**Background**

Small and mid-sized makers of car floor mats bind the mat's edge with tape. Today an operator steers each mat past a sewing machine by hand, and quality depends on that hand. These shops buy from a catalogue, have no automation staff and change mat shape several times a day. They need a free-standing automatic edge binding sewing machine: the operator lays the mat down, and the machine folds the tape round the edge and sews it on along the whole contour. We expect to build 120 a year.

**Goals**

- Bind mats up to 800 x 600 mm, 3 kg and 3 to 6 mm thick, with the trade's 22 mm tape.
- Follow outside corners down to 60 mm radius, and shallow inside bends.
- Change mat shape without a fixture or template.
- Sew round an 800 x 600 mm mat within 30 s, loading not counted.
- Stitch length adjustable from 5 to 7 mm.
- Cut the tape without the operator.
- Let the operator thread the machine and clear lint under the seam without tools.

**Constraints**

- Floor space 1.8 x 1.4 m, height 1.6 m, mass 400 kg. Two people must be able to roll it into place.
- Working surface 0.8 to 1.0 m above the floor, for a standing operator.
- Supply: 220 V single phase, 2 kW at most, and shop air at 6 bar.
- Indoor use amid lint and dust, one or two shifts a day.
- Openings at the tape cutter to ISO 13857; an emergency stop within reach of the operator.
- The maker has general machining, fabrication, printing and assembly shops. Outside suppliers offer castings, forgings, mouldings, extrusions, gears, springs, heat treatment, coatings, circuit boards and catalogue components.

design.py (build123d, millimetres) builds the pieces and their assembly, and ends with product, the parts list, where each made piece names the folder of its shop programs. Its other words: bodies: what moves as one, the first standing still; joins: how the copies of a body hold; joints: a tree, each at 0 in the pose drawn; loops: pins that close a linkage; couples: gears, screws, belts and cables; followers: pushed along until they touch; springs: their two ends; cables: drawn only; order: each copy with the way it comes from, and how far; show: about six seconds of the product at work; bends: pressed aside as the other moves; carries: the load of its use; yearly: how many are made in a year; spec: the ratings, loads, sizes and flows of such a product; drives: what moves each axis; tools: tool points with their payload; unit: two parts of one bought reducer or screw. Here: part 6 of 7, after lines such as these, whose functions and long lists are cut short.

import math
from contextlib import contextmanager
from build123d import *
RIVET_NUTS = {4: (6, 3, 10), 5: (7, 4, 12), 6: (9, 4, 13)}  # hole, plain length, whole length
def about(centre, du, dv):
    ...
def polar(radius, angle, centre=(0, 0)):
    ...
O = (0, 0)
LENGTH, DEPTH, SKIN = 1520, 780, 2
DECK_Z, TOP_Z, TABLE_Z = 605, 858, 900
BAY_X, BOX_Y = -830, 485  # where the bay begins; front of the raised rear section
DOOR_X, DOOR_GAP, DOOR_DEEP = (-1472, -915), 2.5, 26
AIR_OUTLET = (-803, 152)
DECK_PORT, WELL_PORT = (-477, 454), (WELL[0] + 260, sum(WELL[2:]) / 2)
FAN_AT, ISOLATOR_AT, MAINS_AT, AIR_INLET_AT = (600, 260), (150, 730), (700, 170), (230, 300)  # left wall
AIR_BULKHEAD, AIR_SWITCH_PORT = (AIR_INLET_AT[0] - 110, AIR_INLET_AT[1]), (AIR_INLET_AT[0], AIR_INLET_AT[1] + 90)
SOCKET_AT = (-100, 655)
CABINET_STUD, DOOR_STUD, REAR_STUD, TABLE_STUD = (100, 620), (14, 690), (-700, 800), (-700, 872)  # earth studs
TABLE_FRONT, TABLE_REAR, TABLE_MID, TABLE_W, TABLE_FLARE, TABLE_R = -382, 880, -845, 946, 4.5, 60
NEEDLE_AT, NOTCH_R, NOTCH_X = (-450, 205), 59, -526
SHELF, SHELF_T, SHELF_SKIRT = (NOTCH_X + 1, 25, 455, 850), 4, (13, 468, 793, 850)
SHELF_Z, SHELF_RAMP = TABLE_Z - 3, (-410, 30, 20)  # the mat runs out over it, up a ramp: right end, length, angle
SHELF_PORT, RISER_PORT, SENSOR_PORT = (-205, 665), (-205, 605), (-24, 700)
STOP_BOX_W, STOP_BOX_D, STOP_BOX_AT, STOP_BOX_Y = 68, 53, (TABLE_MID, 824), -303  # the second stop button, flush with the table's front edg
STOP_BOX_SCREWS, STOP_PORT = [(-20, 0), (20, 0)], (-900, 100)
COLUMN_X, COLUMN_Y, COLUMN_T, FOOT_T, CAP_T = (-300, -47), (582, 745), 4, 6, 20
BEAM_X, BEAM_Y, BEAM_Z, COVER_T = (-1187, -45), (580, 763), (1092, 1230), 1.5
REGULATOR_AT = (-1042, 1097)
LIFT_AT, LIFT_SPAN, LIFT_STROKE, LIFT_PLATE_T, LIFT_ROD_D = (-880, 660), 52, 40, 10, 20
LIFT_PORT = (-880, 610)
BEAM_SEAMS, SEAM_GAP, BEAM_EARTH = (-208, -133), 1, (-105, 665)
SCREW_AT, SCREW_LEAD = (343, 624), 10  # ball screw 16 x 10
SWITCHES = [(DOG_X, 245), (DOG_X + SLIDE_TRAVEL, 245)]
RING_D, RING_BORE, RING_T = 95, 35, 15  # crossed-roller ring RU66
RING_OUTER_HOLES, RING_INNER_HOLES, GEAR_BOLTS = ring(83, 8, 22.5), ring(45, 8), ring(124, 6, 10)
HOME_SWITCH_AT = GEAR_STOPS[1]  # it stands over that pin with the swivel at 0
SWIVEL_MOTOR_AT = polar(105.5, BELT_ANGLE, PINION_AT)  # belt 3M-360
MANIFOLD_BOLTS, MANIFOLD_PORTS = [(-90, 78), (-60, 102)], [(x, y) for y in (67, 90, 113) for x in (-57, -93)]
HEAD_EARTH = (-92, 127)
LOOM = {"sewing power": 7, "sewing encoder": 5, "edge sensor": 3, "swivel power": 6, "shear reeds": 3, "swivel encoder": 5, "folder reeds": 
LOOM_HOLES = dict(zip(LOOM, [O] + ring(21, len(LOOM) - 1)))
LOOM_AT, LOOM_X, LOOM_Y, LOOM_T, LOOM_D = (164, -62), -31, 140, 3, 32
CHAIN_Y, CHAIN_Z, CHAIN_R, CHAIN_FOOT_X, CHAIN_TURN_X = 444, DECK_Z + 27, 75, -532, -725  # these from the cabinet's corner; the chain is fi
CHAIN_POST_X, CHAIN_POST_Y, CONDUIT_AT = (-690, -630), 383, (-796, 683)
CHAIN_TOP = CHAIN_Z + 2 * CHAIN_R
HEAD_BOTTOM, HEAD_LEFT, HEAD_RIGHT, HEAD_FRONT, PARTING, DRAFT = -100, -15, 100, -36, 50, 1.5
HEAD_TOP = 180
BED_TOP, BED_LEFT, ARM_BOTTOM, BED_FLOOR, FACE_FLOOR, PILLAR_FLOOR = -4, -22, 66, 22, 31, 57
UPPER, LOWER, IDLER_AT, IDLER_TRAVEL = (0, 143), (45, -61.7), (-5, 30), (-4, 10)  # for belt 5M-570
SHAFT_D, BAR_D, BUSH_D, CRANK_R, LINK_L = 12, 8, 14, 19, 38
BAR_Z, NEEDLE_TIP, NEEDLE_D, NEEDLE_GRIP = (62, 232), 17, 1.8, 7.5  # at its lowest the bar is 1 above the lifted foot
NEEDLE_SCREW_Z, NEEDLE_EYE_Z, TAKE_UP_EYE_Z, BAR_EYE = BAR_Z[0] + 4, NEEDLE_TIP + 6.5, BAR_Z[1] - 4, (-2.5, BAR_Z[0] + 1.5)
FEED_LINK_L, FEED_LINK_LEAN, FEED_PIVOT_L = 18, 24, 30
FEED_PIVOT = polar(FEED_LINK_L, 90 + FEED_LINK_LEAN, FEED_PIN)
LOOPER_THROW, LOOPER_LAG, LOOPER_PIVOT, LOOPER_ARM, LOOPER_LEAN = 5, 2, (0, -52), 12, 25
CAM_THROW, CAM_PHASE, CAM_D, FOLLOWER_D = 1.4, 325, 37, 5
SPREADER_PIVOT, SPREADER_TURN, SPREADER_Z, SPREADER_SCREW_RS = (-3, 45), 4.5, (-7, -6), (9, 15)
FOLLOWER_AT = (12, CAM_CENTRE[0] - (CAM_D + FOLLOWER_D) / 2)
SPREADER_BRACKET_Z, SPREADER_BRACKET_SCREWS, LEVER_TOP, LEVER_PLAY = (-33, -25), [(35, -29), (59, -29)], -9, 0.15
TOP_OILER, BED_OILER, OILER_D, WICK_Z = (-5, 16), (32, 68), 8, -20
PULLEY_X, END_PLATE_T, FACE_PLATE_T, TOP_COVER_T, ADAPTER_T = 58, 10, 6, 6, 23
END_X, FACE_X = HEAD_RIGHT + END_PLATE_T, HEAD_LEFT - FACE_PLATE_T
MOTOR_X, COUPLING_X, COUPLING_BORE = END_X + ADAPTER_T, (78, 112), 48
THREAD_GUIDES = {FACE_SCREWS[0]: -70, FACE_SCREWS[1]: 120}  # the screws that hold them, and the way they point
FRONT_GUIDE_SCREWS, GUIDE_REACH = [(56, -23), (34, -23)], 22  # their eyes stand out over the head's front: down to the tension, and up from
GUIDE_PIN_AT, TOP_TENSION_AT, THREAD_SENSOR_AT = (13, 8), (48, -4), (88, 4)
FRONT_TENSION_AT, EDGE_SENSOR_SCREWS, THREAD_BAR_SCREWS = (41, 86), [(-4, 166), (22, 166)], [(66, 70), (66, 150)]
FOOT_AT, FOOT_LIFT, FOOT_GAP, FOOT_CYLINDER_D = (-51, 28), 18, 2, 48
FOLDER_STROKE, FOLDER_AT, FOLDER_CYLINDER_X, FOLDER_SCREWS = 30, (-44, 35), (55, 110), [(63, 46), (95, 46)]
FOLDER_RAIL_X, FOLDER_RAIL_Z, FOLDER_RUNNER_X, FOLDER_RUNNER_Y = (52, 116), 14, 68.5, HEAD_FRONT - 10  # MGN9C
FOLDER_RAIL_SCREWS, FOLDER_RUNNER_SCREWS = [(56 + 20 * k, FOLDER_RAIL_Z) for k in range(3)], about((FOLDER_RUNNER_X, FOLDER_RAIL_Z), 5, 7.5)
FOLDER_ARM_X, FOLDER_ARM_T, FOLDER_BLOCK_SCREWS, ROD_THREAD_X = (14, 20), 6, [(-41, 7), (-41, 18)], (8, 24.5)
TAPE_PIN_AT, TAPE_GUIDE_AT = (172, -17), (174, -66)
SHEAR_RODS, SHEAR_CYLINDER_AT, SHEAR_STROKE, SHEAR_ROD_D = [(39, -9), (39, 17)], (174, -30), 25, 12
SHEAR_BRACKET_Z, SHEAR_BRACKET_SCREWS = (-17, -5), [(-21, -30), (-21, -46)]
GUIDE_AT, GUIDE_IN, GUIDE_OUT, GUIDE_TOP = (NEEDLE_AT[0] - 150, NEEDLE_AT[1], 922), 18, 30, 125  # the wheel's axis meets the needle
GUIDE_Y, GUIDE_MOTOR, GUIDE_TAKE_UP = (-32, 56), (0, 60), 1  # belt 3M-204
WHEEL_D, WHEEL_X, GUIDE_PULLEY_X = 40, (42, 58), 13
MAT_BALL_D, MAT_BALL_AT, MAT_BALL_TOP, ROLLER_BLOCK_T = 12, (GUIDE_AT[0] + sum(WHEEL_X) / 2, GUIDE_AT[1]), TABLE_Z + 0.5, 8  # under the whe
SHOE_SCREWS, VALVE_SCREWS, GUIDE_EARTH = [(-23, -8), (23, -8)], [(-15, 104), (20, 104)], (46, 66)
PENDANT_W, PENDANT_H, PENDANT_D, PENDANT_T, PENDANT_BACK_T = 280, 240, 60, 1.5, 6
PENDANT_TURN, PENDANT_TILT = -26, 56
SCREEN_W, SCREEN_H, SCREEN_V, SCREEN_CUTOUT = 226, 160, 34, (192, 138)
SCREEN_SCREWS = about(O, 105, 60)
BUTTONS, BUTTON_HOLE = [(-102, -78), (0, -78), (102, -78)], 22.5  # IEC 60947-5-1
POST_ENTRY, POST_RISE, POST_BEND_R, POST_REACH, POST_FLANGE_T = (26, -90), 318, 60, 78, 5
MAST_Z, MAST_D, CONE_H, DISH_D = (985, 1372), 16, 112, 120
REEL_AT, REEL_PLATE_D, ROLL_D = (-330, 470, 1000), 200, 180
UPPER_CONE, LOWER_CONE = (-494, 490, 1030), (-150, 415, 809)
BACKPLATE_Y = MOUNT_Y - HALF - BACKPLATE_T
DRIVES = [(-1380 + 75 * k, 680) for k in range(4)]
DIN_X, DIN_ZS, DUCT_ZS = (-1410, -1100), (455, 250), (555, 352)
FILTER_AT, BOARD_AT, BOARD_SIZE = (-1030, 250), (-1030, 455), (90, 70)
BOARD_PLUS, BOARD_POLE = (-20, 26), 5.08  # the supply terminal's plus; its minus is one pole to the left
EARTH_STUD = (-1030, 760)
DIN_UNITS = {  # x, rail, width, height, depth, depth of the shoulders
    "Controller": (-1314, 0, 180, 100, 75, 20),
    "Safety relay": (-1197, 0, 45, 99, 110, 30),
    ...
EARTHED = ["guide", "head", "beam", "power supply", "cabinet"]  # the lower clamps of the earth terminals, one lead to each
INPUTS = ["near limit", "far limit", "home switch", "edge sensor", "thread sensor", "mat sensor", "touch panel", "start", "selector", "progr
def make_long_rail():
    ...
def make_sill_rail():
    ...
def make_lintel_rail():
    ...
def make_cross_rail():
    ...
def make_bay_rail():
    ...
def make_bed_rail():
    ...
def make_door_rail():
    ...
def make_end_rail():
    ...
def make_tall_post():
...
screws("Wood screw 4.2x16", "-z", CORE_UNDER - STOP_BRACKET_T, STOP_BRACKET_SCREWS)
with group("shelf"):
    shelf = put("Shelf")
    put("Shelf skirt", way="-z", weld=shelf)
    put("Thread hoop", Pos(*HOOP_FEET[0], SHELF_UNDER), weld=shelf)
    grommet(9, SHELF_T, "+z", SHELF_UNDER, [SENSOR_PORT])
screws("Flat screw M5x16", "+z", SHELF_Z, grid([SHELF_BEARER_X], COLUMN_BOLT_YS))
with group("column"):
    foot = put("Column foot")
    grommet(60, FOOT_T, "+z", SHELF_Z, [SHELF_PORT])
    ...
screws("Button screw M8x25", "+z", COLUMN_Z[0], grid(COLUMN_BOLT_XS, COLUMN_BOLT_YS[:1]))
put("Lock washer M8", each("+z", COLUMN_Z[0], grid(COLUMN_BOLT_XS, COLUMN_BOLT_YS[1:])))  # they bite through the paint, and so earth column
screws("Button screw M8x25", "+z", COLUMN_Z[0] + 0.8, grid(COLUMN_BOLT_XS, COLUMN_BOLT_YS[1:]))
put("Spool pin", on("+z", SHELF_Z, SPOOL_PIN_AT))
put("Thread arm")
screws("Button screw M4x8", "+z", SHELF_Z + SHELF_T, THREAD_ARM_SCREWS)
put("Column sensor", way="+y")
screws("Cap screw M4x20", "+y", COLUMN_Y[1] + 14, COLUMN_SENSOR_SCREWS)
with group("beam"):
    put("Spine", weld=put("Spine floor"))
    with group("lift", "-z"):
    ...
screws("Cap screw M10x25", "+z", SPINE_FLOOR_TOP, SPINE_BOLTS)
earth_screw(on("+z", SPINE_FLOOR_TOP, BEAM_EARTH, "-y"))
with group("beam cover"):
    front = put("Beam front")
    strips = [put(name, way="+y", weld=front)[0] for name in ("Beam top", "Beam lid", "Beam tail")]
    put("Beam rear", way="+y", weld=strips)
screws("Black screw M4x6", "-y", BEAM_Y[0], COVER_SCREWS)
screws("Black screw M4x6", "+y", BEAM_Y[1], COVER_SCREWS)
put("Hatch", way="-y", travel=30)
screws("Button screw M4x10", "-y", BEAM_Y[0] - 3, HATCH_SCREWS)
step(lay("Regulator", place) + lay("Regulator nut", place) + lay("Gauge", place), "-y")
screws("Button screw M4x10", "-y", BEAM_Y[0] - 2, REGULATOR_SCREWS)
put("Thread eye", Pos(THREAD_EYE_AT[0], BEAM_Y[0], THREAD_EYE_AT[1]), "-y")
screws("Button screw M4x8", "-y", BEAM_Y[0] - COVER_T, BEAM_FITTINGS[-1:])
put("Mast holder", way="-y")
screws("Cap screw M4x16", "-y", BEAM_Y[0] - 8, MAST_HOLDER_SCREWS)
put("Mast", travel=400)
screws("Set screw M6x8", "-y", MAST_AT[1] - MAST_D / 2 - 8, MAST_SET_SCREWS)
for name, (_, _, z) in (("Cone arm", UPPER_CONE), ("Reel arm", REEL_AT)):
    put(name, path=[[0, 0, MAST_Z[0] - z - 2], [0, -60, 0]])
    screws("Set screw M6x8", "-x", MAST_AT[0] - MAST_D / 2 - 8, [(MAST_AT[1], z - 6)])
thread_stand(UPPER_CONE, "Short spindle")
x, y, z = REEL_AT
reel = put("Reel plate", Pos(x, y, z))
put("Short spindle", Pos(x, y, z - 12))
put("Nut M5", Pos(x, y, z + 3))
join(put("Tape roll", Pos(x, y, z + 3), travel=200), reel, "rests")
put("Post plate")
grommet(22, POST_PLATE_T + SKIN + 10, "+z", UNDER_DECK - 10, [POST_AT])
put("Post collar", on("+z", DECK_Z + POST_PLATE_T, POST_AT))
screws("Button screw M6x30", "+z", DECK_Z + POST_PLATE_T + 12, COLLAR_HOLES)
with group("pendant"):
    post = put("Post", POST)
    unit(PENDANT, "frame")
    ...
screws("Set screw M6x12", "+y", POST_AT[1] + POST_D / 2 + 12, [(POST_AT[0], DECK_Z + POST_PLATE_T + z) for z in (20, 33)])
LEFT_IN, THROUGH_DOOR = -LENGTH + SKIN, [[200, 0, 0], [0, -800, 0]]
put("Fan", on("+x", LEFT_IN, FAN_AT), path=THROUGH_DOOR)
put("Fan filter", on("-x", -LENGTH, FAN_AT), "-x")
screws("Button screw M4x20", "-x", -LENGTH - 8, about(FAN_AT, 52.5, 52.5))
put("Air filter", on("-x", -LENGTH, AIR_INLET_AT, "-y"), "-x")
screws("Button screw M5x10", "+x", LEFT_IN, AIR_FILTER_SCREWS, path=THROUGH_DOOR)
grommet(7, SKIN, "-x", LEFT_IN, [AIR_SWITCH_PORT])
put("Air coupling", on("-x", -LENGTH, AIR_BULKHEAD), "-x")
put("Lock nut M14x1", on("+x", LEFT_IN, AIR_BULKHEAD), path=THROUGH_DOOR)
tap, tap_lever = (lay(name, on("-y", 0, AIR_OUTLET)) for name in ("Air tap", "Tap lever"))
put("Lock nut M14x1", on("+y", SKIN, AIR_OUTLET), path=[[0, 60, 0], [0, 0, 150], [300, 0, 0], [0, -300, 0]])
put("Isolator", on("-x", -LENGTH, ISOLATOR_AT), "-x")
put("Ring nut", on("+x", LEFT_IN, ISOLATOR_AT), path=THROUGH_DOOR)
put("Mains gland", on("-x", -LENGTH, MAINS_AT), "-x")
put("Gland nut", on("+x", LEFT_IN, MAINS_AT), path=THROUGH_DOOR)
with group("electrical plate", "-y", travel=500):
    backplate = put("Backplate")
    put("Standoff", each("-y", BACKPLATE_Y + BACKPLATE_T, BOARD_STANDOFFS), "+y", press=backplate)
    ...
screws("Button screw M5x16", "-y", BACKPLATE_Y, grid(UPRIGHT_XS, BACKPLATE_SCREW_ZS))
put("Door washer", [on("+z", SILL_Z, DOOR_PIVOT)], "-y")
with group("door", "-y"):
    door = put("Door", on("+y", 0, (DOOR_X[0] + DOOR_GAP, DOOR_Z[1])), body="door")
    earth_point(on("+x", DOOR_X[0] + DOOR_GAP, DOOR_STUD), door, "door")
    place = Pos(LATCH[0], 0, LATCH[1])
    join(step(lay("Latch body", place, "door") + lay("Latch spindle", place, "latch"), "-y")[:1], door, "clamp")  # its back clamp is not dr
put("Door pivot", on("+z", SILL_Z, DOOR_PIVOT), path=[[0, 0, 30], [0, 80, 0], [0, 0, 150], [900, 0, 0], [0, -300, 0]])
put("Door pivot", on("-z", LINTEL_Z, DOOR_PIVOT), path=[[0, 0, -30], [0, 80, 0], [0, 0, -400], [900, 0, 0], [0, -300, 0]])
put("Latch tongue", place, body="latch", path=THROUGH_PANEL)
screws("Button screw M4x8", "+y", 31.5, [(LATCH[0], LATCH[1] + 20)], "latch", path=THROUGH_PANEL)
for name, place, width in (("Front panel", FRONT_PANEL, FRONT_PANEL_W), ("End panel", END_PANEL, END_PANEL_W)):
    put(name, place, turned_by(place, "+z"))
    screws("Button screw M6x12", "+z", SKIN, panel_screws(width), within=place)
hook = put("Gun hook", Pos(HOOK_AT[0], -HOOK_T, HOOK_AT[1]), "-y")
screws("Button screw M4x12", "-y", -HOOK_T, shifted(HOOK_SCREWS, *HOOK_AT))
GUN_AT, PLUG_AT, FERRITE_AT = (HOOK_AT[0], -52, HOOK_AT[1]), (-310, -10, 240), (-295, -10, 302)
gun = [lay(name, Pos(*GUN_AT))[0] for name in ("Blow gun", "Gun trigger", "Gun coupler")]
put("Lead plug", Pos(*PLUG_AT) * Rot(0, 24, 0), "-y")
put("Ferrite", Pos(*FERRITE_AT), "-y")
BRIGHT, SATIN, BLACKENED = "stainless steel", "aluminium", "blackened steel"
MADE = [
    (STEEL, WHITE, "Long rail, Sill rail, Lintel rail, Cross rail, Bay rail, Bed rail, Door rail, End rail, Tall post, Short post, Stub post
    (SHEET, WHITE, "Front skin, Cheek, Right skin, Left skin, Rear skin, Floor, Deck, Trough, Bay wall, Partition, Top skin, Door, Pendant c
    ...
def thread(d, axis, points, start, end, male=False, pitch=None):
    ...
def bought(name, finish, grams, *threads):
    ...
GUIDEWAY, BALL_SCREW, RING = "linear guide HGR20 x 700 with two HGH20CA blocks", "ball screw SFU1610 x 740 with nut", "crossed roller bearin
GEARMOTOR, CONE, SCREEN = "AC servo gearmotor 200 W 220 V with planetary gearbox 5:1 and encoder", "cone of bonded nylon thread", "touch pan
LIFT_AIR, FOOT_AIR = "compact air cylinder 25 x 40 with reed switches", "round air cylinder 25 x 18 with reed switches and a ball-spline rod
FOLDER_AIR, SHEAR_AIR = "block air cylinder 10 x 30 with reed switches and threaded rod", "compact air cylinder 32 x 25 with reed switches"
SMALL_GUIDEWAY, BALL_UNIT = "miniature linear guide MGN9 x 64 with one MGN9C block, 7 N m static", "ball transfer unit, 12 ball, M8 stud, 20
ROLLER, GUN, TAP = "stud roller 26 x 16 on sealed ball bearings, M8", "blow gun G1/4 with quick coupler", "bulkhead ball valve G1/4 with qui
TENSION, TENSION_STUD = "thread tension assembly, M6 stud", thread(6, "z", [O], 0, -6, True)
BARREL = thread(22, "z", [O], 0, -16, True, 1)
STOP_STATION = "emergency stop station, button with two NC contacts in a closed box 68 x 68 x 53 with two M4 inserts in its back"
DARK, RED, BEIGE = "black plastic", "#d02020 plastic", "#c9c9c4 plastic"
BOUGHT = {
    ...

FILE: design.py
    "Inner ring": bought(RING, "steel", 240, thread(4, "z", RING_INNER_HOLES, RING_T, 0)),
    "Hub pulley": bought("timing pulley HTD 3M 72 teeth, bore 12", BRIGHT, 180, thread(5, "x", [(0, 22.5)], 15, 6)),
    "Motor pulley": bought("timing pulley HTD 3M 24 teeth, bore 14", SATIN, 22, thread(4, "x", [(0, 22)], 12, 7)),
    "Guide pulley": bought("timing pulley HTD 3M 28 teeth, bore 10", SATIN, 30, thread(4, "x", [(0, 22)], 11, 5)),
    "Gearbox pulley": bought("timing pulley HTD 3M 28 teeth, bore 14 with keyway", SATIN, 26, thread(4, "x", [(0, 22)], 12, 7)),
    "Upper pulley": bought("timing pulley HTD 5M 30 teeth, bore 12", SATIN, 100, thread(5, "x", [(0, 23)], 15, 6)),
    "Lower pulley": bought("timing pulley HTD 5M 30 teeth without hub or flanges, bore 14", SATIN, 75, thread(5, "x", [(0, 9)], 23, 7)),
    "Swivel belt": bought("timing belt HTD 360-3M-15", "black rubber", 14),
    "Guide belt": bought("timing belt HTD 204-3M-15", "black rubber", 8),
    "Head belt": bought("timing belt HTD 570-5M-15", "black rubber", 32),
    "Manifold": bought("valve manifold, three spring-return 5/2 solenoid valves 24 V 2.5 W with speed controllers, the foot's with a regulator", SATIN, 330),

    "Needle": bought("chain-stitch needle, shank 2, size 180, 46 from butt to eye", "chrome", 1),
    "Foot cylinder": bought(FOOT_AIR, SATIN, 480, thread(24, "z", [O], 146, 138, pitch=1.5)),
    "Foot cylinder cap": bought(FOOT_AIR, DARK, 30, thread(24, "z", [O], 146, 138, True, 1.5)),
    "Foot piston": bought(FOOT_AIR, "chrome", 110),
    "Folder cylinder": bought(FOLDER_AIR, SATIN, 55),
    "Folder piston": bought(FOLDER_AIR, "chrome", 9, thread(4, "x", [FOLDER_AT], *ROD_THREAD_X, True)),
    "Folder rail": bought(SMALL_GUIDEWAY, "steel", 24),
    "Folder runner": bought(SMALL_GUIDEWAY, "steel", 16, thread(3, "y", FOLDER_RUNNER_SCREWS, FOLDER_RUNNER_Y, FOLDER_RUNNER_Y + 3)),
    "Shear cylinder": bought(SHEAR_AIR, SATIN, 230, thread(6, "z", about(O, 17, 17), 60, 50)),
    "Shear piston": bought(SHEAR_AIR, "chrome", 150, thread(8, "z", [O], SHEAR_REACH, SHEAR_REACH + 16)),
    "Top tension": bought(TENSION, "chrome", 35, TENSION_STUD),
    "Front tension": bought(TENSION + ", yellow", "#d0a820 plastic", 35, TENSION_STUD),
    "Thread sensor": bought("thread-break sensor 24 V PNP on an M6 post", "#4c545c plastic", 45, TENSION_STUD),
    "Edge sensor": bought("laser edge sensor 24 V, analogue output", "#59648a plastic", 80),
    "Touch panel": bought(SCREEN, "#343436 plastic", 850, thread(3, "z", SCREEN_SCREWS, 0, 4.3)),
    "Screen glass": bought(SCREEN, "#5d6a7e plastic", 60),
    "Stop button": bought("emergency stop button 22 mm, two NC contacts", RED, 70, BARREL),
    "Stop box": bought(STOP_STATION, "#e0c020 plastic", 120, thread(4, "z", STOP_BOX_SCREWS, 0, 8)),
    "Stop box button": bought(STOP_STATION, RED, 70),
    "Start button": bought("push button 22 mm, NO", DARK, 40, BARREL),
    "Selector": bought("selector switch 22 mm", DARK, 45, BARREL),
    "Cone core": bought(CONE, "#e0c020 plastic", 25),
    "Cone thread": bought(CONE, DARK, 150),
    "Wall plug": bought("right-angle plug M12 on a 22 mm panel socket", RED, 45, thread(22, "y", [O], 0, 26, True, 1)),
    "Blow gun": bought(GUN, "#b01828 plastic", 90),
    "Gun trigger": bought(GUN, DARK, 10),
    "Gun coupler": bought(GUN, "nickel", 50),
    "Air tap": bought(TAP, "nickel", 110, thread(14, "z", [O], 0, -14, True, 1)),
    "Tap lever": bought(TAP, RED, 5),
    "Air coupling": bought("bulkhead quick coupling G1/4, M14 x 1", "nickel", 90, thread(14, "z", [O], 0, -14, True, 1)),
    "Lead plug": bought("USB plug of the programming lead", "#1f4f80 plastic", 10),
    "Ferrite": bought("ferrite sleeve 15 x 28", DARK, 15),
    "Servo drive": bought("servo drive 220 V 750 W, 4.2 A rated, 13 A peak, with STO", "#303236 plastic", 1100),
    "DIN rail": bought("DIN rail 35 x 7.5 x 310", "zinc steel", 105),
    "Wire duct": bought("slotted wire duct 40 x 50 x 310", "#8c9094 plastic", 80),
    "Controller": bought("four-axis motion controller with sixteen input sockets, 24 V 10 W, DIN clip", BEIGE, 600),
    "Safety relay": bought("two-channel safety relay 24 V with feedback loop, instant and delayed contacts, DIN clip", "#e0c020 plastic", 320),
    "Power supply": bought("power supply 220 V to 24 V 5 A, DIN clip", SATIN, 600),
    "Breaker": bought("two-pole circuit breaker C16 with 30 mA earth-leakage trip, DIN clip", BEIGE, 220),
    "Contactor": bought("contactor 18 A with mirror contact, coil 24 V, DIN clip", BEIGE, 350),
    "Terminals": bought("eight terminal blocks 4 mm2, bridged as four live and four neutral, DIN clip", "#8c9094 plastic", 105),
    "Earth terminals": bought("five green-yellow earth terminal blocks 4 mm2, bridged, DIN clip", "#9acd32 plastic", 95),
    "Mains filter": bought("mains filter 250 V 16 A", "zinc steel", 350),
    "Fan": bought("fan 120 mm 24 V 4 W", DARK, 160, thread(4, "z", about(O, 52.5, 52.5), 0, 25)),
    "Fan filter": bought("filter guard for a 120 mm fan", DARK, 45),
    "Isolator": bought("rotary isolator 25 A, 22 mm mounting", RED, 100, BARREL),
    "Air filter": bought("air filter regulator G1/4 with lockable venting shut-off valve, drain and pressure switch", BEIGE, 380, thread(5, "z", [(-17, 32), (17, 32)], 0, 8)),
    "Lock washer": bought("serrated lock washer DIN 6798 A 4.3", "zinc steel", 0.2),
    "Lock washer M8": bought("serrated lock washer DIN 6798 A 8.4", "zinc steel", 0.8),
    "Earth lug": bought("earth ring lug M4 for 6 mm2", "#e0c020 plastic", 2) | {"material": "copper"},
    "Cable clamp": bought("split cable clamp for thirteen cables, 32 hole", "black rubber", 14) | {"material": "rubber"},
    "Mains gland": bought("cable gland M16 x 1.5", DARK, 9, thread(16, "z", [O], 0, -8, True, 1.5)),
    "Gland nut": bought("gland lock nut M16 x 1.5", DARK, 2, thread(16, "z", [O], 0, 5, False, 1.5)),
    "Wood screw 4.2x16": {"bought": "TAPPING 4.2x16"},
    "Wood screw 4.2x19": {"bought": "TAPPING 4.2x19"},
    "Earth stud": {"bought": "STUD M4x10"},
    "Nut M4": {"bought": "ISO4032 M4"},
    "Nut M5": {"bought": "ISO4032 M5"},
    "Lock nut M8x1": {"bought": "ISO4035 M8x1"},
    "Lock nut M12x1": bought("self-locking bearing nut M12 x 1", BLACKENED, 8, thread(12, "z", [O], 0, 6, pitch=1)),
    "Lock nut M14x1": {"bought": "ISO4035 M14x1"},
    "Ring nut": bought("ring nut M22 x 1", DARK, 2.5, thread(22, "z", [O], 0, 6, pitch=1)),
    "Standoff": {"bought": "STANDOFF M3x14"},
}
BOUGHT |= {f"Rivet nut M{d}": bought(f"thin-head steel rivet nut M{d} for a {hole} hole", "zinc steel", d - 3, thread(d, "z", [O], -plain, -length)) for d, (hole, plain, length) in RIVET_NUTS.items()}
STANDARDS = {"Cap screw": "ISO4762", "Button screw": "ISO7380", "Black screw": "ISO7380", "Flat screw": "ISO10642", "Set screw": "ISO4026", "Dowel": "ISO2338", "Washer": "ISO7089"}
HARD_DOWELS = {(5, 16): 2.4, (5, 28): 4.3, (5, 60): 9.2, (6, 18): 4, (8, 28): 11}  # grams
BOUGHT |= {f"Hard dowel {d}x{length}": bought(f"hardened dowel pin ISO 8734 {d} x {length}", "steel", grams) for (d, length), grams in HARD_DOWELS.items()}

PIECES = {name: {"folder": name.lower().replace(" ", "_"), "material": material, "finish": finish} for material, finish, names in MADE for name in names.split(", ")} | BOUGHT
PIECES |= {name: {"bought": "rubber " + name.lower(), "finish": "black rubber", "material": "rubber"} for name in PLACES if name.startswith("Grommet")}
PIECES["Inner rod holder"]["folder"] = PIECES["Outer rod holder"]["folder"] = "rod_holder"
PIECES["Shear blade"]["flexible"] = PIECES["Tape clip"]["flexible"] = PIECES["Wave washer"]["flexible"] = True
for name in PLACES.keys() - PIECES.keys():
    kind, size = name.rsplit(" ", 1)
    PIECES[name] = {"bought": f"{STANDARDS[kind]} {size}" if kind in STANDARDS else kind.upper(), "finish": BLACKENED if kind == "Black screw" else "steel"}
for name, threads in {
    "Tape pin": thread(8, "z", [O], 0, 12, True),
    "Shear bracket": thread(8, "z", [TAPE_PIN_AT], *SHEAR_BRACKET_Z),
    "Thread pin": thread(5, "z", [O], 0, 6, True),
    "Top cover": thread(5, "z", [GUIDE_PIN_AT], HEAD_TOP, HEAD_TOP + TOP_COVER_T),
    "Short spindle": thread(5, "z", [O], 0, 24, True),
    "Long spindle": thread(5, "z", [O], 0, 24, True),
    "Cone arm": thread(5, "z", [UPPER_CONE[:2]], UPPER_CONE[2] - 12, UPPER_CONE[2]),
    "Reel arm": thread(5, "z", [REEL_AT[:2]], REEL_AT[2] - 12, REEL_AT[2]),
    "Stand boss": thread(5, "z", [O], 0, -14),
}.items():
    PIECES[name]["threads"] = threads


def head_point(x, y, z):
    return [NEEDLE_AT[0] + x, NEEDLE_AT[1] + y, TABLE_Z + z]


def guide_point(x, y, z):
    return [GUIDE_AT[0] + x, GUIDE_AT[1] + y, GUIDE_AT[2] + z]


def joint(name, kind, parent, body, at, way, travel=None, **words):
    return {"name": name, "type": kind, "on": parent, "moves": body, "at": list(at), "axis": list(direction(way)), **({"range": list(travel)} if travel else {}), **words}


def sewn(stitches, swivel, run, seconds):
    wheel, ball = (round(math.degrees(2 * run / d)) for d in (WHEEL_D, -MAT_BALL_D))
    return {"move": {"main shaft": 360 * stitches, "swivel": swivel, "guide wheel": wheel, "mat ball.turn": ball}, "seconds": seconds, "steady": True}


def placed(name, piece):
    return [place * piece for place in PLACES[name]]


# ---------------------------------------------------------------- cables and hoses

CABLES = []
BLACK_CORD, GREY_CORD = "black rubber", "#85888c plastic"
LIVE, NEUTRAL, EARTH, PLUS, MINUS = "#6b4226 plastic", "#4a90d9 plastic", "#9acd32 plastic", "#c02020 plastic", "#20306b plastic"
RED_HOSE, BLUE_HOSE = "#c81e24 plastic", "#2a62a0 plastic"
HEAD_ORIGIN, GUIDE_ORIGIN = Vector(head_point(0, 0, 0)), Vector(guide_point(0, 0, 0))


def fixed(*points):
    return [("frame", Vector(p)) for p in points]


def on_head(*points):
    return [("head", HEAD_ORIGIN + p) for p in points]


def on_guide(*points):
    return [("guide", GUIDE_ORIGIN + p) for p in points]


def stations(route, radius):
    """Points and headings along a route whose corners are rounded to that radius, or as far as their legs allow."""
    legs = [b - a for (_, a), (_, b) in zip(route, route[1:])]
    room = [leg.length * (0.95 if k in (0, len(legs) - 1) else 0.49) for k, leg in enumerate(legs)]
    ways = [leg.normalized() for leg in legs]
    found = [(*route[0], ways[0])]
    for k, (body, corner) in enumerate(route[1:-1]):
        setback = min(radius * math.tan(math.radians(ways[k].get_angle(ways[k + 1])) / 2), room[k], room[k + 1])
        if setback > 0.1:
            found += [(body, corner - ways[k] * setback, ways[k]), (body, corner + ways[k + 1] * setback, ways[k + 1])]
    return found + [(*route[-1], ways[-1])]


def cable(d, finish, route, radius=None, through=()):
    points = [*through, *stations(route, radius or 4 * d)]
    CABLES.append({"d": d, "finish": finish, "through": [[body, [round(v, 1) for v in at], [round(v, 3) for v in way]] for body, at, way in points]})


def terminal(name, pole, side):
    """From a terminal of a unit on a DIN rail, upper (1) or lower (-1), out into the air."""
    x, row, width, height, depth, shoulder = DIN_UNITS[name]
    x, y, z = x + din_poles(width)[pole], BACKPLATE_Y - 7.5 - depth + shoulder, DIN_ZS[row] + side * (height / 2 - 8)
    return fixed((x, y + 4, z), (x, y - 14, z), (x, y - 14, z + side * 26))


def earth(part):
    """From that part's own clamp on the earth terminals."""
    return terminal("Earth terminals", EARTHED.index(part), -1)


def earth_lead(part):
    lead = earth(part)
    return lead + fixed((lead[-1][1].X + 10, 290, 190))


def sensor_input(name):
    """From that sensor's own socket on the controller."""
    lead = terminal("Controller", INPUTS.index(name), -1)
    return lead + fixed((lead[-1][1].X + 30, 290, 379))


def socket(drive, signal, level):
    """From a drive's power or signal connector out into the air."""
    x, y, z = DRIVES[drive][0] + (9 if signal else -13), BACKPLATE_Y - (158 if signal else 162), DRIVES[drive][1] + level
    return fixed((x, y, z), (x, y - 30, z))


def wire(finish, start, end, d=2.5):
    """Joins two ends on the electrical plate by way of its ducts."""
    lane, route = len(CABLES) % 9 - 4, []
    y, ducts = BACKPLATE_Y - 25 + 4 * (len(CABLES) % 5), [min(DUCT_ZS, key=lambda z: abs(z - e[-1][1].Z)) for e in (start, end)]
    for lead, duct in zip((start, end), ducts):
        x, out, _ = lead[-1][1]
        route.append(lead + fixed((x, out, duct + 3.5 * lane), (x, y, duct + 3.5 * lane)))
    across = fixed(*[(DIN_X[0] - 15, y, duct + 3.5 * lane) for duct in ducts]) if ducts[0] != ducts[1] else []
    cable(d, finish, route[0] + across + route[1][::-1])


def trunk(start, lane, x, y):
    """From an end on the electrical plate along the cabinet, under the deck, to below a port."""
    x0, y0, _ = start[-1][1]
    front, z = 170 - 8 * (lane % 4), 520 - 8 * (lane // 4)
    return start + fixed((x0, min(y0, 205), z), (x0 + 40, front, z), (x, front, z), (x, y, z))


def quarter_turns(place, radius, axis, count):
    """Places along an arc that leaves that place along its z, turning about its own x or y."""
    side = Pos(0, -radius) if axis == "x" else Pos(radius, 0)
    turn = 90 * math.copysign(1, radius)
    return [place * side * (Rot(turn * k, 0, 0) if axis == "x" else Rot(0, turn * k, 0)) * side.inverse() for k in range(count + 1)]


# The chain is 439 long, and has 58 to spare with the slide fully out. Its turn, which rolls on at half the slide's speed, is drawn on the carriage
# The conduit is 535 long and lies in a leaning U, which rolls forward as the head turns; over the whole swivel it bends at a radius of 95 or more.
CHAIN = [("frame", FOOT_CLAMP * Pos(0, 0, 10))] + [("carriage", place) for place in quarter_turns(on("-x", CHAIN_TURN_X, (CHAIN_Y, CHAIN_Z)), CHAIN_R, "x", 2) + [CHAIN_CLAMP * Pos(0, 0, -12)]]
CONDUIT = [("carriage", CONDUIT_CLAMP * Pos(0, 0, 10))] + [(body, HEAD * place) for body, place in zip(("carriage", "carriage", "head", "head"), BOW + [BOW_END * Pos(0, 0, -10)])]


def along(places, at=O):
    return [(body, (place * Pos(*at)).position, Vector(turned_by(place, "+z"))) for body, place in places]


def head_lead(lead, finish, start, *end):
    """From the electrical plate through the deck, the energy chain and the conduit, to its place on the head."""
    (u, v), d = LOOM_HOLES[lead], LOOM[lead]
    x, y = DECK_PORT[0] - v, DECK_PORT[1] + u
    below = trunk(start, list(LOOM).index(lead), x, y) + fixed((x, y, CHAIN_Z - v), (CHAIN_FOOT_X + 16, CHAIN_Y + u, CHAIN_Z - v), (CHAIN_FOOT_X + 7, CHAIN_Y + u, CHAIN_Z - v))
    (x, z), turn, behind = CONDUIT_AT, CHAIN_POST_X[1] - 20 + v, CHAIN_POST_Y + 36 + 0.6 * u
    corners = [(CHAIN_POST_X[0] + 8, CHAIN_Y + u, CHAIN_TOP + v), (turn, CHAIN_Y + u, CHAIN_TOP + v), (turn, behind, z - v), (x - u, behind, z - v), (x - u, CHAIN_POST_Y + 9, z - v)]
    guided = along(CHAIN, (u, v)) + stations([("carriage", Vector(p)) for p in corners], 4 * d) + along(CONDUIT, (u, v))
    leaving = [("head", (HEAD * BOW_END * Pos(u, v, out)).position) for out in (9, 32)]
    cable(d, finish, leaving + sum(end, []), through=stations(below, 4 * d) + guided)


def to_beam(start, lane):
    """Up the column and into the beam, toward the lift plate's port."""
    (x, y), (du, dv) = RISER_PORT, polar(10, 60 * lane)
    z = 1170 + 8 * lane
    return trunk(start, 10 + lane, x + du, y + dv) + fixed((x + du, y + dv, 720), (x + du, SHELF_PORT[1] + dv, 800), (x + du, SHELF_PORT[1] + dv, z), (-400, LIFT_PORT[1] + dv - 4, z))


def down_from_beam(lane):
    x, y = polar(11, 72 * lane + 18, LIFT_PORT)
    return fixed((x, y, 1170 + 8 * lane), (x, y, BEAM_Z[0] - 32))


def up_the_head(lane, start=-5):
    """Under the table's edge, over the sewing motor and up beside the end plate."""
    x, y = END_X + 6 + 6 * lane, 110 + 2 * lane
    return on_head((start, y, -42), (x, y, -42), (x, 96, -13), (x, 72, -13), (x, 55, 14))


def past_the_bracket(z):
    """Back from the conduit's clamp, between its bracket and the manifold."""
    return on_head((1, 128, z), (-60, 128, z))


def from_manifold(lane):
    return on_head((*MANIFOLD_PORTS[lane], HEAD_BOTTOM + 26), (*MANIFOLD_PORTS[lane], -42))


def on_plate(at, height, du, dv, way):
    """From a point of a unit on the electrical plate, a little way up (1) or down (-1)."""
    x, y, z = at[0] + du, BACKPLATE_Y - height, at[1] + dv
    return fixed((x, y, z), (x, y - 14, z), (x, y - 14, z + way * 24))

# Mains
ISOLATOR_BACK, INSIDE = -LENGTH + 60, -LENGTH + 40
cable(9, BLACK_CORD, fixed((-1450, 1000, 4.5), (-1620, 860, 4.5), (-1620, *MAINS_AT), (INSIDE, *MAINS_AT), (INSIDE, MAINS_AT[0], ISOLATOR_AT[1]), (INSIDE, 300, ISOLATOR_AT[1]), (-1415, 215, ISOLATOR_AT[1]), (-1415, *ISOLATOR_AT), (ISOLATOR_BACK, *ISOLATOR_AT)))
stud = fixed(*[(EARTH_STUD[0], BACKPLATE_Y - out, EARTH_STUD[1] - down) for out, down in ((4.3, 20), (4.3, 40), (40, 40))])
cable(3.5, EARTH, fixed((ISOLATOR_BACK, ISOLATOR_AT[0], ISOLATOR_AT[1] + 8), (-1430, ISOLATOR_AT[0], ISOLATOR_AT[1] + 8), (-1400, 300, 785), (EARTH_STUD[0], BACKPLATE_Y - 70, 785)) + stud[::-1])
wire(EARTH, stud + fixed((-1110, BACKPLATE_Y - 70, 700)), terminal("Earth terminals", len(DRIVES), 1), 3.5)
wire(EARTH, earth("power supply"), terminal("Power supply", 1, -1))
for drive in range(len(DRIVES)):
    wire(EARTH, terminal("Earth terminals", drive, 1), socket(drive, False, -44), 3.5)
x, y, z = LEFT_IN + 4.3, CABINET_STUD[0], CABINET_STUD[1] - 20
lug = fixed((x, y, z), (x, y, z - 30))
wire(EARTH, earth("cabinet"), lug + fixed((-1460, 200, z - 30), (-1420, 300, 400)), 3.5)
x, y, z = DOOR_X[0] + DOOR_GAP + SKIN + 4.3, DOOR_STUD[0], DOOR_STUD[1] - 20
cable(3.5, EARTH, lug + fixed((-1440, 80, 480)) + [("door", Vector(p)) for p in ((x + 30, y + 20, z - 110), (x, y, z - 40), (x, y, z))])
for k, core in enumerate((LIVE, NEUTRAL)):
    y, z = ISOLATOR_AT[0] + 10 * k - 5, ISOLATOR_AT[1] - 7
    wire(core, fixed((ISOLATOR_BACK, y, z), (-1430, y, z), (-1430, y, 600), (-1400 + 4 * k, 290, 420)), terminal("Breaker", 2 * k, 1), 3.5)
    breaker, line = terminal("Breaker", 2 * k, -1), on_plate(FILTER_AT, 40, 20 * k - 10, -36, -1)
    cable(3.5, core, breaker + fixed((breaker[-1][1].X, 320, 165 + 5 * k), (line[-1][1].X, 320, 165 + 5 * k)) + line[::-1])
    wire(core, on_plate(FILTER_AT, 40, 20 * k - 10, 36, 1), terminal("Contactor", k, 1), 3.5)
    wire(core, on_plate(FILTER_AT, 40, 40 * k - 20, 36, 1), terminal("Power supply", 2 * k, -1))
    contactor, block_end = terminal("Contactor", k, -1), terminal("Terminals", 4 * k, -1)
    cable(3.5, core, contactor + fixed((contactor[-1][1].X, 312, 176 + 4 * k), (block_end[-1][1].X, 312, 176 + 4 * k)) + block_end[::-1])
    for drive in range(len(DRIVES)):
        wire(core, terminal("Terminals", 4 * k + drive, 1), socket(drive, False, -60 + 8 * k), 3.5)

# 24 V and signals
for k, core in enumerate((PLUS, MINUS)):
    wire(core, terminal("Power supply", 2 * k, 1), terminal("Controller", 14 + k, 1))
    wire(core, terminal("Power supply", 2 * k, 1), terminal("Safety relay", k, 1))
    source = terminal("Power supply", 2, 1) if k else terminal("Safety relay", 0, -1)
    wire(core, source, on_plate(BOARD_AT, 9.6, BOARD_PLUS[0] - BOARD_POLE * k, BOARD_PLUS[1], 1))
    wire(core, source, terminal("Contactor", 2 + k, 1))
    wire(GREY_CORD, terminal("Contactor", 2 + k, -1) + fixed((-1276 + 4 * k, 296, 188)), terminal("Safety relay", 2 + k, -1))  # mirror contact
wire(GREY_CORD, terminal("Safety relay", 2, 1), terminal("Controller", 9, 1))
for drive in range(len(DRIVES)):
    wire(PLUS, terminal("Safety relay", 3, 1), socket(drive, True, -24), 4)  # both channels of safe torque off
wire(BLACK_CORD, terminal("Power supply", 1, 1), fixed((LEFT_IN + 12, FAN_AT[0] - 60, FAN_AT[1] + 40), (LEFT_IN + 12, 470, FAN_AT[1] + 40), (-1490, 320, 420), (-1402, 320, 420)), 4)
y, z = AIR_INLET_AT
wire(GREY_CORD, terminal("Controller", INPUTS.index("air pressure"), -1), fixed((-LENGTH - 8, y, z + 24), (-LENGTH - 10, y, z + 50), (-LENGTH - 12, *AIR_SWITCH_PORT), (LEFT_IN + 60, *AIR_SWITCH_PORT), (-1410, 310, 330)), 3)
wire(GREY_CORD, terminal("Controller", 10, 1), on_plate(BOARD_AT, 9.6, 14, 26, 1), 4)
for drive in range(len(DRIVES)):
    wire(GREY_CORD, terminal("Controller", 2 * drive, 1), socket(drive, True, -42), 4)

# Slide
for k, (d, jacket) in enumerate(((6, BLACK_CORD), (5, GREY_CORD))):
    x, z = MOTOR_PLATE_X[0] - 92 + 20 * k, 730 + 10 * k
    lead = socket(2, k, 0)
    cable(d, jacket, lead + fixed((lead[-1][1].X + 50, 180, z), (x, 180, z), (x, SCREW_AT[0], z), (x, SCREW_AT[0], SCREW_AT[1] + 44)))
for k, (name, (x, y)) in enumerate(zip(("near limit", "far limit"), SWITCHES)):
    lane, z = 252.3 + 3.5 * k, DECK_Z + 11
    cable(3, BLACK_CORD, trunk(sensor_input(name), 16 + k, -814, lane) + fixed((-814, lane, z), (x - 50, lane + k, z), (x - 30, y + 6, z - 2), (x - 14, y + 6, z - 2)))

# Head. The energy chain, 25 x 25 on a radius of 75, and the corrugated polyamide conduit, 23 inside, are each drawn as one hose
for places in (CHAIN, CONDUIT):
    *run, (body, at, way) = along(places)
    cable(LOOM_D - 2, BLACK_CORD, [(body, at - way), (body, at)], through=run)
for k, (core, jacket) in enumerate((("power", BLACK_CORD), ("encoder", GREY_CORD))):
    x, z = MOTOR_X + 44 + 20 * k, LOWER[1] - 4 - 4 * k
    head_lead("sewing " + core, jacket, socket(0, k, 0), on_head((40, 134, z), (x, 134, z), (x, LOWER[0] + 54, z)))
    x, y, z = SWIVEL_MOTOR_AT[0] + 8 * k - 4, SWIVEL_MOTOR_AT[1] + 44, -85 - 7 * k
    head_lead("swivel " + core, jacket, socket(1, k, 0), past_the_bracket(-80 - 6 * k), on_head((x, 128, z), (x, y, z)))
head_lead("valves", GREY_CORD, on_plate(BOARD_AT, 9.6, -12, -26, -1) + fixed((BOARD_AT[0] - 12, 300, 405)), past_the_bracket(-62)[:1], on_head((-75, 130, -62), (-75, 119, -62)))
AIR_OUT = fixed((LEFT_IN + 12, *AIR_BULKHEAD), (-1440, *AIR_BULKHEAD), (-1420, 200, AIR_BULKHEAD[1]))
head_lead("air", BLUE_HOSE, AIR_OUT, past_the_bracket(-74), on_head((-138, 128, -80), (-138, 100, HEAD_BOTTOM + 8), (-100, 100, HEAD_BOTTOM + 8)))
head_lead("edge sensor", BLACK_CORD, sensor_input("edge sensor"), up_the_head(0, 40), on_head((116, 55, 206), (100, -44, 206), (44, -50, 170), (44, -50, 140), (30, -50, 140)))
head_lead("thread sensor", GREY_CORD, sensor_input("thread sensor"), up_the_head(1, 40), on_head((122, 55, 180), (112, 16, 236), (THREAD_SENSOR_AT[0] + 3, 6, 244)))
cable(4, GREY_CORD, from_manifold(0) + up_the_head(2) + on_head((128, 55, 190), (70, 36, 235), (30, FOOT_AT[1], 235), (FOOT_AT[0] + 36, FOOT_AT[1], 235)), 40)
over_the_head = on_head((20, 46, 214), (-16, 24, 214), (-16, -10, 214), (-62, -12, 204), (-92, 2, 140))
cable(4, BLACK_CORD, from_manifold(1) + up_the_head(3) + on_head((134, 58, 206)) + over_the_head + on_head((-98, FOOT_AT[1], 88), (FOOT_AT[0] - 24, FOOT_AT[1], 88)), 40)
cable(6, RED_HOSE, from_manifold(2) + up_the_head(4) + on_head((128, 30, 84), (134, -44, 84), (134, *FOLDER_AT), (FOLDER_CYLINDER_X[1], *FOLDER_AT)), 30)
cable(6, RED_HOSE, from_manifold(3) + up_the_head(5) + on_head((120, 30, 72), (118, -60, 72), (96, -74, 38), (64, -74, FOLDER_AT[1]), (64, FOLDER_AT[0] - 8, FOLDER_AT[1])), 30)
x, y = SHEAR_CYLINDER_AT
cable(6, RED_HOSE, from_manifold(4) + up_the_head(6) + on_head((190, 16, 14), (x + 56, y + 10, 14), (x + 56, y, SHEAR_CYLINDER_Z + 50), (x + 36, y, SHEAR_CYLINDER_Z + 50)), 30)
cable(6, GREY_CORD, from_manifold(5) + up_the_head(7) + on_head((200, 20, 20), (x + 56, y - 8, 20), (x + 56, y - 8, SHEAR_CYLINDER_Z + 10), (x + 36, y, SHEAR_CYLINDER_Z + 10)), 30)
head_lead("shear reeds", BLACK_CORD, sensor_input("shear reeds"), up_the_head(8, 40), on_head((200, 24, 10), (x + 42, y + 18, 4), (x + 42, y + 12, SHEAR_CYLINDER_Z + 30), (x + 22.5, y + 12, SHEAR_CYLINDER_Z + 30)))
head_lead("folder reeds", BLACK_CORD, sensor_input("folder reeds"), up_the_head(9, 40), on_head((124, 20, 64), (118, -42, 64), (102, -42, 64), (102, -42, FOLDER_AT[1] + 16)))
head_lead("foot reeds", BLACK_CORD, sensor_input("foot reeds"), up_the_head(10, 40), on_head((140, 62, 200), (20, 58, 204), (FOOT_AT[0], FOOT_AT[1] + 44, 190), (FOOT_AT[0], FOOT_AT[1] + 44, 150), (FOOT_AT[0], FOOT_AT[1] + 24, 150)))
head_lead("home switch", BLACK_CORD, sensor_input("home switch"), past_the_bracket(-69), on_head((-130, 124, -78), (-130, HOME_SWITCH_AT[1], -80), (-100, HOME_SWITCH_AT[1], -130), (*HOME_SWITCH_AT, -130), (*HOME_SWITCH_AT, GEAR_TOP + 53.5)))
x, y, z = HEAD_EARTH[0] + 20, HEAD_EARTH[1], HEAD_BOTTOM + 4.3
head_lead("earth", EARTH, earth_lead("head"), past_the_bracket(z + 10)[:1], on_head((x + 36, y, z + 10), (x + 14, y, z), (x, y, z)))

# Oil wicks, from the oilers to the needle bar and its felt, and to the pins of spreader, cam follower, looper and feed link
WICK = "#d8d0b8 plastic"
cable(2, WICK, on_head((*TOP_OILER, HEAD_TOP - 9), (*TOP_OILER, 160), (-8, 5, 160), (-BAR_D / 2 - 1, 0, 166)))
cable(2, WICK, on_head((*TOP_OILER, HEAD_TOP - 9), (*TOP_OILER, 160), (-11, 16, 100), (-10, 4, LOWER_BUSH_Z[1] + 3)))
well = on_head((*BED_OILER, BED_TOP - 9), (*BED_OILER, WICK_Z), (BED_FLOOR - 2, BED_OILER[1], WICK_Z))
cable(2, WICK, well + on_head((SPREADER_PIVOT[0], 60, WICK_Z - 1), (SPREADER_PIVOT[0], SPREADER_PIVOT[1] + 5.5, WICK_Z - 1)))
(x, y), z = FOLLOWER_AT, SPREADER_BRACKET_Z[1] - 5
cable(2, WICK, on_head((BED_FLOOR - 2, y, WICK_Z), (BED_FLOOR - 2, y, z), (x + FOLLOWER_D / 2, y, z)))  # knotted to the looper's wick
for x, turn, (y, z) in ((9, -9, polar(20, 90 + LOOPER_LEAN, LOOPER_PIVOT)), (4, -22, polar(8, 90 + FEED_LINK_LEAN, FEED_PIVOT))):
    cable(2, WICK, well + on_head((BED_FLOOR - 2, turn, WICK_Z - 1), (x, turn, WICK_Z - 1), (x, turn, z + 4), (x, y, z + 4), (x, y, z)))

# Needle thread
(x, y), z, side = FRONT_TENSION_AT, HEAD_TOP + TOP_COVER_T, FACE_X - COVER_T - 0.5
down, up = [(u, v - GUIDE_REACH) for u, v in FRONT_GUIDE_SCREWS]
lower, upper = [polar(GUIDE_REACH, angle, at) for at, angle in THREAD_GUIDES.items()]
route = fixed((UPPER_CONE[0], UPPER_CONE[1] - 24, UPPER_CONE[2] + CONE_H - 8)) + on_head(*[(GUIDE_PIN_AT[0] + dx, GUIDE_PIN_AT[1], HEAD_TOP + 106) for dx in (-4, 4)], (THREAD_SENSOR_AT[0] - 20, THREAD_SENSOR_AT[1] - 7, z + 44))
route += on_head((*down, z + 3), (*down, z - 1), *[(x + u, HEAD_FRONT - 7, y + v) for u, v in (polar(7, angle) for angle in range(0, -181, -45))], (*up, z - 1), (*up, z + 3))
route += [("needle", HEAD_ORIGIN + (dx, 0, TAKE_UP_EYE_Z)) for dx in (5, -5)] + on_head((FACE_X + 1, *upper), (side, *upper), (side, *lower), (FACE_X + 1, *lower))
route += [("needle", HEAD_ORIGIN + p) for p in ((BAR_EYE[0], -4.5, BAR_EYE[1]), (BAR_EYE[0], 4, BAR_EYE[1]), (BAR_EYE[0], 4, BAR_Z[0] - 1), (-1.4, 0, NEEDLE_EYE_Z), (3, 0, NEEDLE_EYE_Z))]
cable(0.5, "#1c1c1e plastic", route, 1.5)

# Table: an earth strap to the cabinet
(x, z), y = REAR_STUD, DEPTH + 4.3
cable(3.5, EARTH, fixed((x, y, z - 20), (x, y, z - 50), (x, TABLE_REAR - SKIN - 4.3, z - 10), (x, TABLE_REAR - SKIN - 4.3, TABLE_STUD[1] - 20)))

# Beam and guide
for k, (d, jacket) in enumerate(((6, BLACK_CORD), (5, GREY_CORD))):
    x = -GUIDE_OUT - 128 - 14 * k
    cable(d, jacket, to_beam(socket(3, k, 0), k) + down_from_beam(k) + on_guide((-150 - 10 * k, 230, 112), (x, 110, GUIDE_MOTOR[1]), (x, 42, GUIDE_MOTOR[1])))
cable(4, BLACK_CORD, to_beam(on_plate(BOARD_AT, 9.6, 22, -26, -1) + fixed((BOARD_AT[0] + 22, 300, 405)), 2) + down_from_beam(2) + on_guide((-120, 200, 118), (-42, 80, 122), (-42, 34, 122)))
x, y = LIFT_AT[0] + 14, LIFT_AT[1]
cable(3, BLACK_CORD, to_beam(sensor_input("lift reeds"), 5) + fixed((x, LIFT_PORT[1], 1210), (x, y, 1210), (x, y, BEAM_Z[0] + 72)))
x, y, z = -GUIDE_OUT - 4.3, GUIDE_EARTH[0] + 20, GUIDE_EARTH[1]
cable(3.5, EARTH, to_beam(earth_lead("guide"), 4) + down_from_beam(4) + on_guide((-130, 220, 112), (-100, 120, 112), (-80, y + 40, z), (x, y + 30, z), (x, y, z)))
x, y, z = BEAM_EARTH[0] - 20, BEAM_EARTH[1], SPINE_FLOOR_TOP + 4.3
cable(3.5, EARTH, to_beam(earth_lead("beam"), 0)[:-2] + fixed((SHELF_PORT[0] + 10, y, z + 40), (x - 30, y, z + 40), (x - 24, y, z), (x, y, z)))
valve_hoses = [on_guide((-39, 22 * k - 2, 156), (-39, 22 * k - 2, 184), (-90, 70 + 10 * k, 184), (-150, 250, 128)) for k in range(2)]
cable(6, BLUE_HOSE, to_beam(AIR_OUT, 3) + down_from_beam(3) + valve_hoses[1][::-1], 30)
x, y, z = REGULATOR_AT[0], BEAM_Y[0] - 30, REGULATOR_AT[1] - 18
cable(6, RED_HOSE, fixed((x - 34, y, z), (x - 58, y, z), (x - 58, y + 20, z - 42), (x + 10, y - 10, z - 50)) + on_guide((-220, 120, 108), (-100, -10, 122), (-48, -10, 122)), 120)
for k, (hose, port) in enumerate(((valve_hoses[0], 12), (fixed((x + 40, y, z), (-940, y, z), (-900, y + 6, z - 22)), 62))):
    x, y = LIFT_PORT[0] + 3 - 6 * k, LIFT_PORT[1] - 2 - 6 * k
    cable(6, BLUE_HOSE, hose + fixed((x, y, BEAM_Z[0] - 36), (x, y, BEAM_Z[0] + port), (LIFT_AT[0], LIFT_AT[1] - 32, BEAM_Z[0] + port)), 30)

# Mat sensor
x, y, z = SHELF_SKIRT[0], SHELF_SKIRT[1] + 45, SHELF_SKIRT[3] + 18
tail = fixed((x + 18, y, z), (x + 8, BOX_Y - 20, z - 40), (x, BOX_Y - 14, 735), (-20, BOX_Y - 10, 690), (SOCKET_AT[0] + 20, BOX_Y - 9, SOCKET_AT[1] + 4))
cable(6, BLACK_CORD, fixed((COLUMN_X[1] + 12, COLUMN_Y[1] + 7, 996), (COLUMN_X[1] + 18, COLUMN_Y[1], 972), (*SENSOR_PORT, 940), (*SENSOR_PORT, SHELF_Z + 12), (*SENSOR_PORT, z + 2), (-24, y, z)) + tail, 60)
cable(5, BLACK_CORD, trunk(sensor_input("mat sensor"), 18, *RISER_PORT) + fixed((*RISER_PORT, SOCKET_AT[1]), (SOCKET_AT[0], RISER_PORT[1], SOCKET_AT[1]), (SOCKET_AT[0], BOX_Y + 26, SOCKET_AT[1])))

# Pendant
knee = POST_RISE + POST_BEND_R * math.tan(math.radians(PENDANT_TILT / 2))
ends = [(terminal("Controller", INPUTS.index("touch panel"), -1), 6, (POST_ENTRY[0], SCREEN_V - SCREEN_CUTOUT[1] / 2 + 0.5)), (terminal("Safety relay", 1, -1), 4, (BUTTONS[0][0] + 11, -82))]
ends += [(terminal("Controller", INPUTS.index("start"), -1), 3, (BUTTONS[1][0] + 11, -80)), (terminal("Controller", INPUTS.index("selector"), -1), 3, (BUTTONS[2][0] - 11, -82))]
for k, (start, d, (u, v)) in enumerate(ends):
    du, dv = polar(5, 90 * k + 90)
    foot, bend = [(POST * Pos(-dv, du, z)).position for z in (0, knee)]
    entry = (POST_ENTRY[0] + du, POST_ENTRY[1] + dv)
    inside = [(*entry, -PENDANT_D - 20), (*entry, -26)] + [(0, -104, -26), (u + 30, v, -26)] * (k == 1) + [(u, v, -26)]
    lead = start + fixed((start[-1][1].X + 30, 260, 375))
    cable(d, GREY_CORD, trunk(lead, 20 + k, foot.X, foot.Y) + fixed(bend, *[(PENDANT * Pos(*p)).position for p in inside]), 40)
common = [(POST_ENTRY[0] - 30, SCREEN_V - SCREEN_CUTOUT[1] / 2 + 0.5), (BUTTONS[1][0], BUTTONS[1][1] + 11), (BUTTONS[2][0], BUTTONS[2][1] + 11)]
cable(2.5, PLUS, fixed(*[(PENDANT * Pos(u, v, -20)).position for u, v in (common[0], (common[1][0], -50), common[1])]))
cable(2.5, PLUS, fixed(*[(PENDANT * Pos(u, v, -12)).position for u, v in (common[1], (common[1][0], -52), (common[2][0], -52), common[2])]))

# The table's stop button: its cores are spliced in series with those of the pendant's, in both channels
(x, y), z, middle = STOP_PORT, CORE_UNDER - 3.5, STOP_BOX_Y - STOP_BOX_D / 2
lead = terminal("Safety relay", 1, -1)
lead = lead + fixed((lead[-1][1].X + 30, 260, 375))
cable(4, GREY_CORD, trunk(lead, 25, x, y) + fixed((x, y, z), (x, middle, z), (x, middle, STOP_BOX_AT[1]), (STOP_BOX_AT[0] - STOP_BOX_W / 2, middle, STOP_BOX_AT[1])))

# Programming lead, which hangs over the front
x, y = WELL_PORT
plug = Pos(*PLUG_AT) * Rot(0, 24, 0)
hanging = fixed((x, y, DECK_Z - 48), (x, y, DECK_Z - 24), (-330, y, DECK_Z - 36), (-280, 76, DECK_Z + 14), (-288, -10, DECK_Z + 18), (-296, -10, 520), (-288, -10, 390), (*FERRITE_AT[:2], FERRITE_AT[2] + 34), (*FERRITE_AT[:2], FERRITE_AT[2] - 30), plug.position)
cable(6, "#24405e plastic", trunk(sensor_input("programming"), 24, x, y) + hanging, 60)

# Air inlet and blow gun
y, z = AIR_INLET_AT
cable(6, BLUE_HOSE, fixed((-LENGTH - 30, y - 34, z), (-LENGTH - 30, y - 66, z), (-LENGTH - 90, y - 66, z), (-LENGTH - 90, *AIR_BULKHEAD), (-LENGTH - 56, *AIR_BULKHEAD)))
cable(6, BLUE_HOSE, AIR_OUT + fixed((-1380, 120, AIR_OUTLET[1]), (AIR_OUTLET[0], 120, AIR_OUTLET[1]), (AIR_OUTLET[0], 14, AIR_OUTLET[1])))
COIL_R, COIL_Y = 35, -60
coil = [("frame", Vector(*GUN_AT[:2], GUN_AT[2] + GUN_TAIL), Vector(0, 0, -1)), ("frame", Vector(GUN_AT[0], -54, 535), Vector(-0.1, 0.2, -1))]
spine = [Vector(-675, COIL_Y, z) for z in (500, 442, 384, 328, 274, 222, 172, 124)]
spine += [Vector(x, COIL_Y, z) for x, z in ((-674, 86), (-679, 60), (-690, 47), (-703, 42), (-717, 42), (-731, 45), (-744, 51), (-756, 60), (-765, 71), (-772, 84))]
for k, (a, b) in enumerate(zip(spine, spine[1:])):
    heading = (b - spine[max(k - 1, 0)]).normalized()
    across = Vector(0, 1, 0).cross(heading) * -1
    for quarter in range(4):
        c, s = polar(1, -90 * quarter)
        coil.append(("frame", a + (b - a) * (quarter / 4) + (across * c + Vector(0, s, 0)) * COIL_R, ((across * s - Vector(0, c, 0)) * COIL_R + (b - a) / math.tau).normalized()))
cable(6.5, BLACK_CORD, fixed((-790, -100, 104), (AIR_OUTLET[0], -96, AIR_OUTLET[1]), (AIR_OUTLET[0], -56, AIR_OUTLET[1])), through=coil[:-2])


if __name__ == "__main__":
    assembly = Compound(children=[
        *placed("Sill rail", make_sill_rail()),  # Sill rail
        *placed("Cross rail", make_cross_rail()),  # Cross rail
        *placed("Long rail", make_long_rail()),  # Long rail
        *placed("Door rail", make_door_rail()),  # Door rail
        *placed("Tall post", make_tall_post()),  # Tall post
        *placed("Short post", make_short_post()),  # Short post
        *placed("Upright", make_upright()),  # Upright
        *placed("Bed rail", make_bed_rail()),  # Bed rail
        *placed("Bay rail", make_bay_rail()),  # Bay rail
        *placed("Deck", make_deck()),  # Deck
        *placed("Trough", make_trough()),  # Trough
        *placed("Post backing", make_post_backing()),  # Post backing
        *placed("Lintel rail", make_lintel_rail()),  # Lintel rail
        *placed("Stub post", make_stub_post()),  # Stub post
        *placed("End rail", make_end_rail()),  # End rail
        *placed("Bearer", make_bearer()),  # Bearer
        *placed("Shelf bearer", make_shelf_bearer()),  # Shelf bearer
        *placed("Bay wall", make_bay_wall()),  # Bay wall
        *placed("Partition", make_partition()),  # Partition
        *placed("Front skin", make_front_skin()),  # Front skin
        *placed("Front panel frame", make_front_panel_frame()),  # Front panel frame
        *placed("Door block", make_door_block()),  # Door block
        *placed("Cheek", make_cheek()),  # Cheek
        *placed("Right skin", make_right_skin()),  # Right skin
        *placed("End panel frame", make_end_panel_frame()),  # End panel frame
        *placed("Left skin", make_left_skin()),  # Left skin
        *placed("Earth stud", make_earth_stud()),  # Earth stud
        *placed("Lock washer", make_lock_washer()),  # Lock washer
        *placed("Earth lug", make_earth_lug()),  # Earth lug
        *placed("Nut M4", make_nut(4, 7, 3.2)),  # Nut M4
        *placed("Rear skin", make_rear_skin()),  # Rear skin
        *placed("Top skin", make_top_skin()),  # Top skin
        *placed("Table rib", make_table_rib()),  # Table rib
        *placed("Floor", make_floor()),  # Floor
        *placed("Castor pad", make_castor_pad()),  # Castor pad
        *placed("Castor frame", make_castor_frame()),  # Castor frame
        *placed("Castor wheel", make_castor_wheel()),  # Castor wheel
        *placed("Castor dial", make_castor_dial()),  # Castor dial
        *placed("Rivet nut M6", make_rivet_nut(6)),  # Rivet nut M6
        *placed("Rivet nut M5", make_rivet_nut(5)),  # Rivet nut M5
        *placed("Rivet nut M4", make_rivet_nut(4)),  # Rivet nut M4
        *placed("Grommet 36x2", make_grommet(36, 2)),  # Grommet 36x2
        *placed("Grommet 20x2", make_grommet(20, 2)),  # Grommet 20x2
        *placed("Bed shim", make_bed_shim()),  # Bed shim
        *placed("Slide bed", make_slide_bed()),  # Slide bed
        *placed("Rail", make_rail()),  # Rail
        *placed("Rail block", make_rail_block()),  # Rail block
        *placed("Cap screw M5x20", make_cap_screw(5, 20)),  # Cap screw M5x20
        *placed("Lint tray", make_lint_tray()),  # Lint tray
        *placed("Button screw M4x10", make_button_screw(4, 10)),  # Button screw M4x10
        *placed("Grommet 10x1.5", make_grommet(10, 1.5)),  # Grommet 10x1.5
        *placed("Limit switch", make_limit_switch()),  # Limit switch
        *placed("Cap screw M3x12", make_cap_screw(3, 12)),  # Cap screw M3x12
        *placed("Stop block", make_stop_block()),  # Stop block
        *placed("Cap screw M5x30", make_cap_screw(5, 30)),  # Cap screw M5x30
        *placed("Buffer", make_buffer()),  # Buffer
        *placed("Ball screw", make_ball_screw()),  # Ball screw
        *placed("Ball nut", make_ball_nut()),  # Ball nut
        *placed("Nut bracket", make_nut_bracket()),  # Nut bracket
        *placed("Thrust block", make_thrust_block()),  # Thrust block
        *placed("Bearing 7001 outer", make_bearing_outer(7001)),  # Bearing 7001 outer
        *placed("Bearing 7001 inner", make_bearing_inner(7001)),  # Bearing 7001 inner

        *placed("Bearing spacer", make_bearing_spacer()),  # Bearing spacer
        *placed("Screw spacer", make_screw_spacer()),  # Screw spacer
        *placed("Lock nut M12x1", make_nut(12, 18, 6)),  # Lock nut M12x1
        *placed("Coupling", make_coupling()),  # Coupling
        *placed("Cap screw M6x25", make_cap_screw(6, 25)),  # Cap screw M6x25
        *placed("End block", make_end_block()),  # End block
        *placed("Bearing 6000 outer", make_bearing_outer(6000)),  # Bearing 6000 outer
        *placed("Bearing 6000 inner", make_bearing_inner(6000)),  # Bearing 6000 inner
        *placed("Cap screw M6x16", make_cap_screw(6, 16)),  # Cap screw M6x16
        *placed("Carriage", make_carriage()),  # Carriage
        *placed("Dog", make_dog()),  # Dog
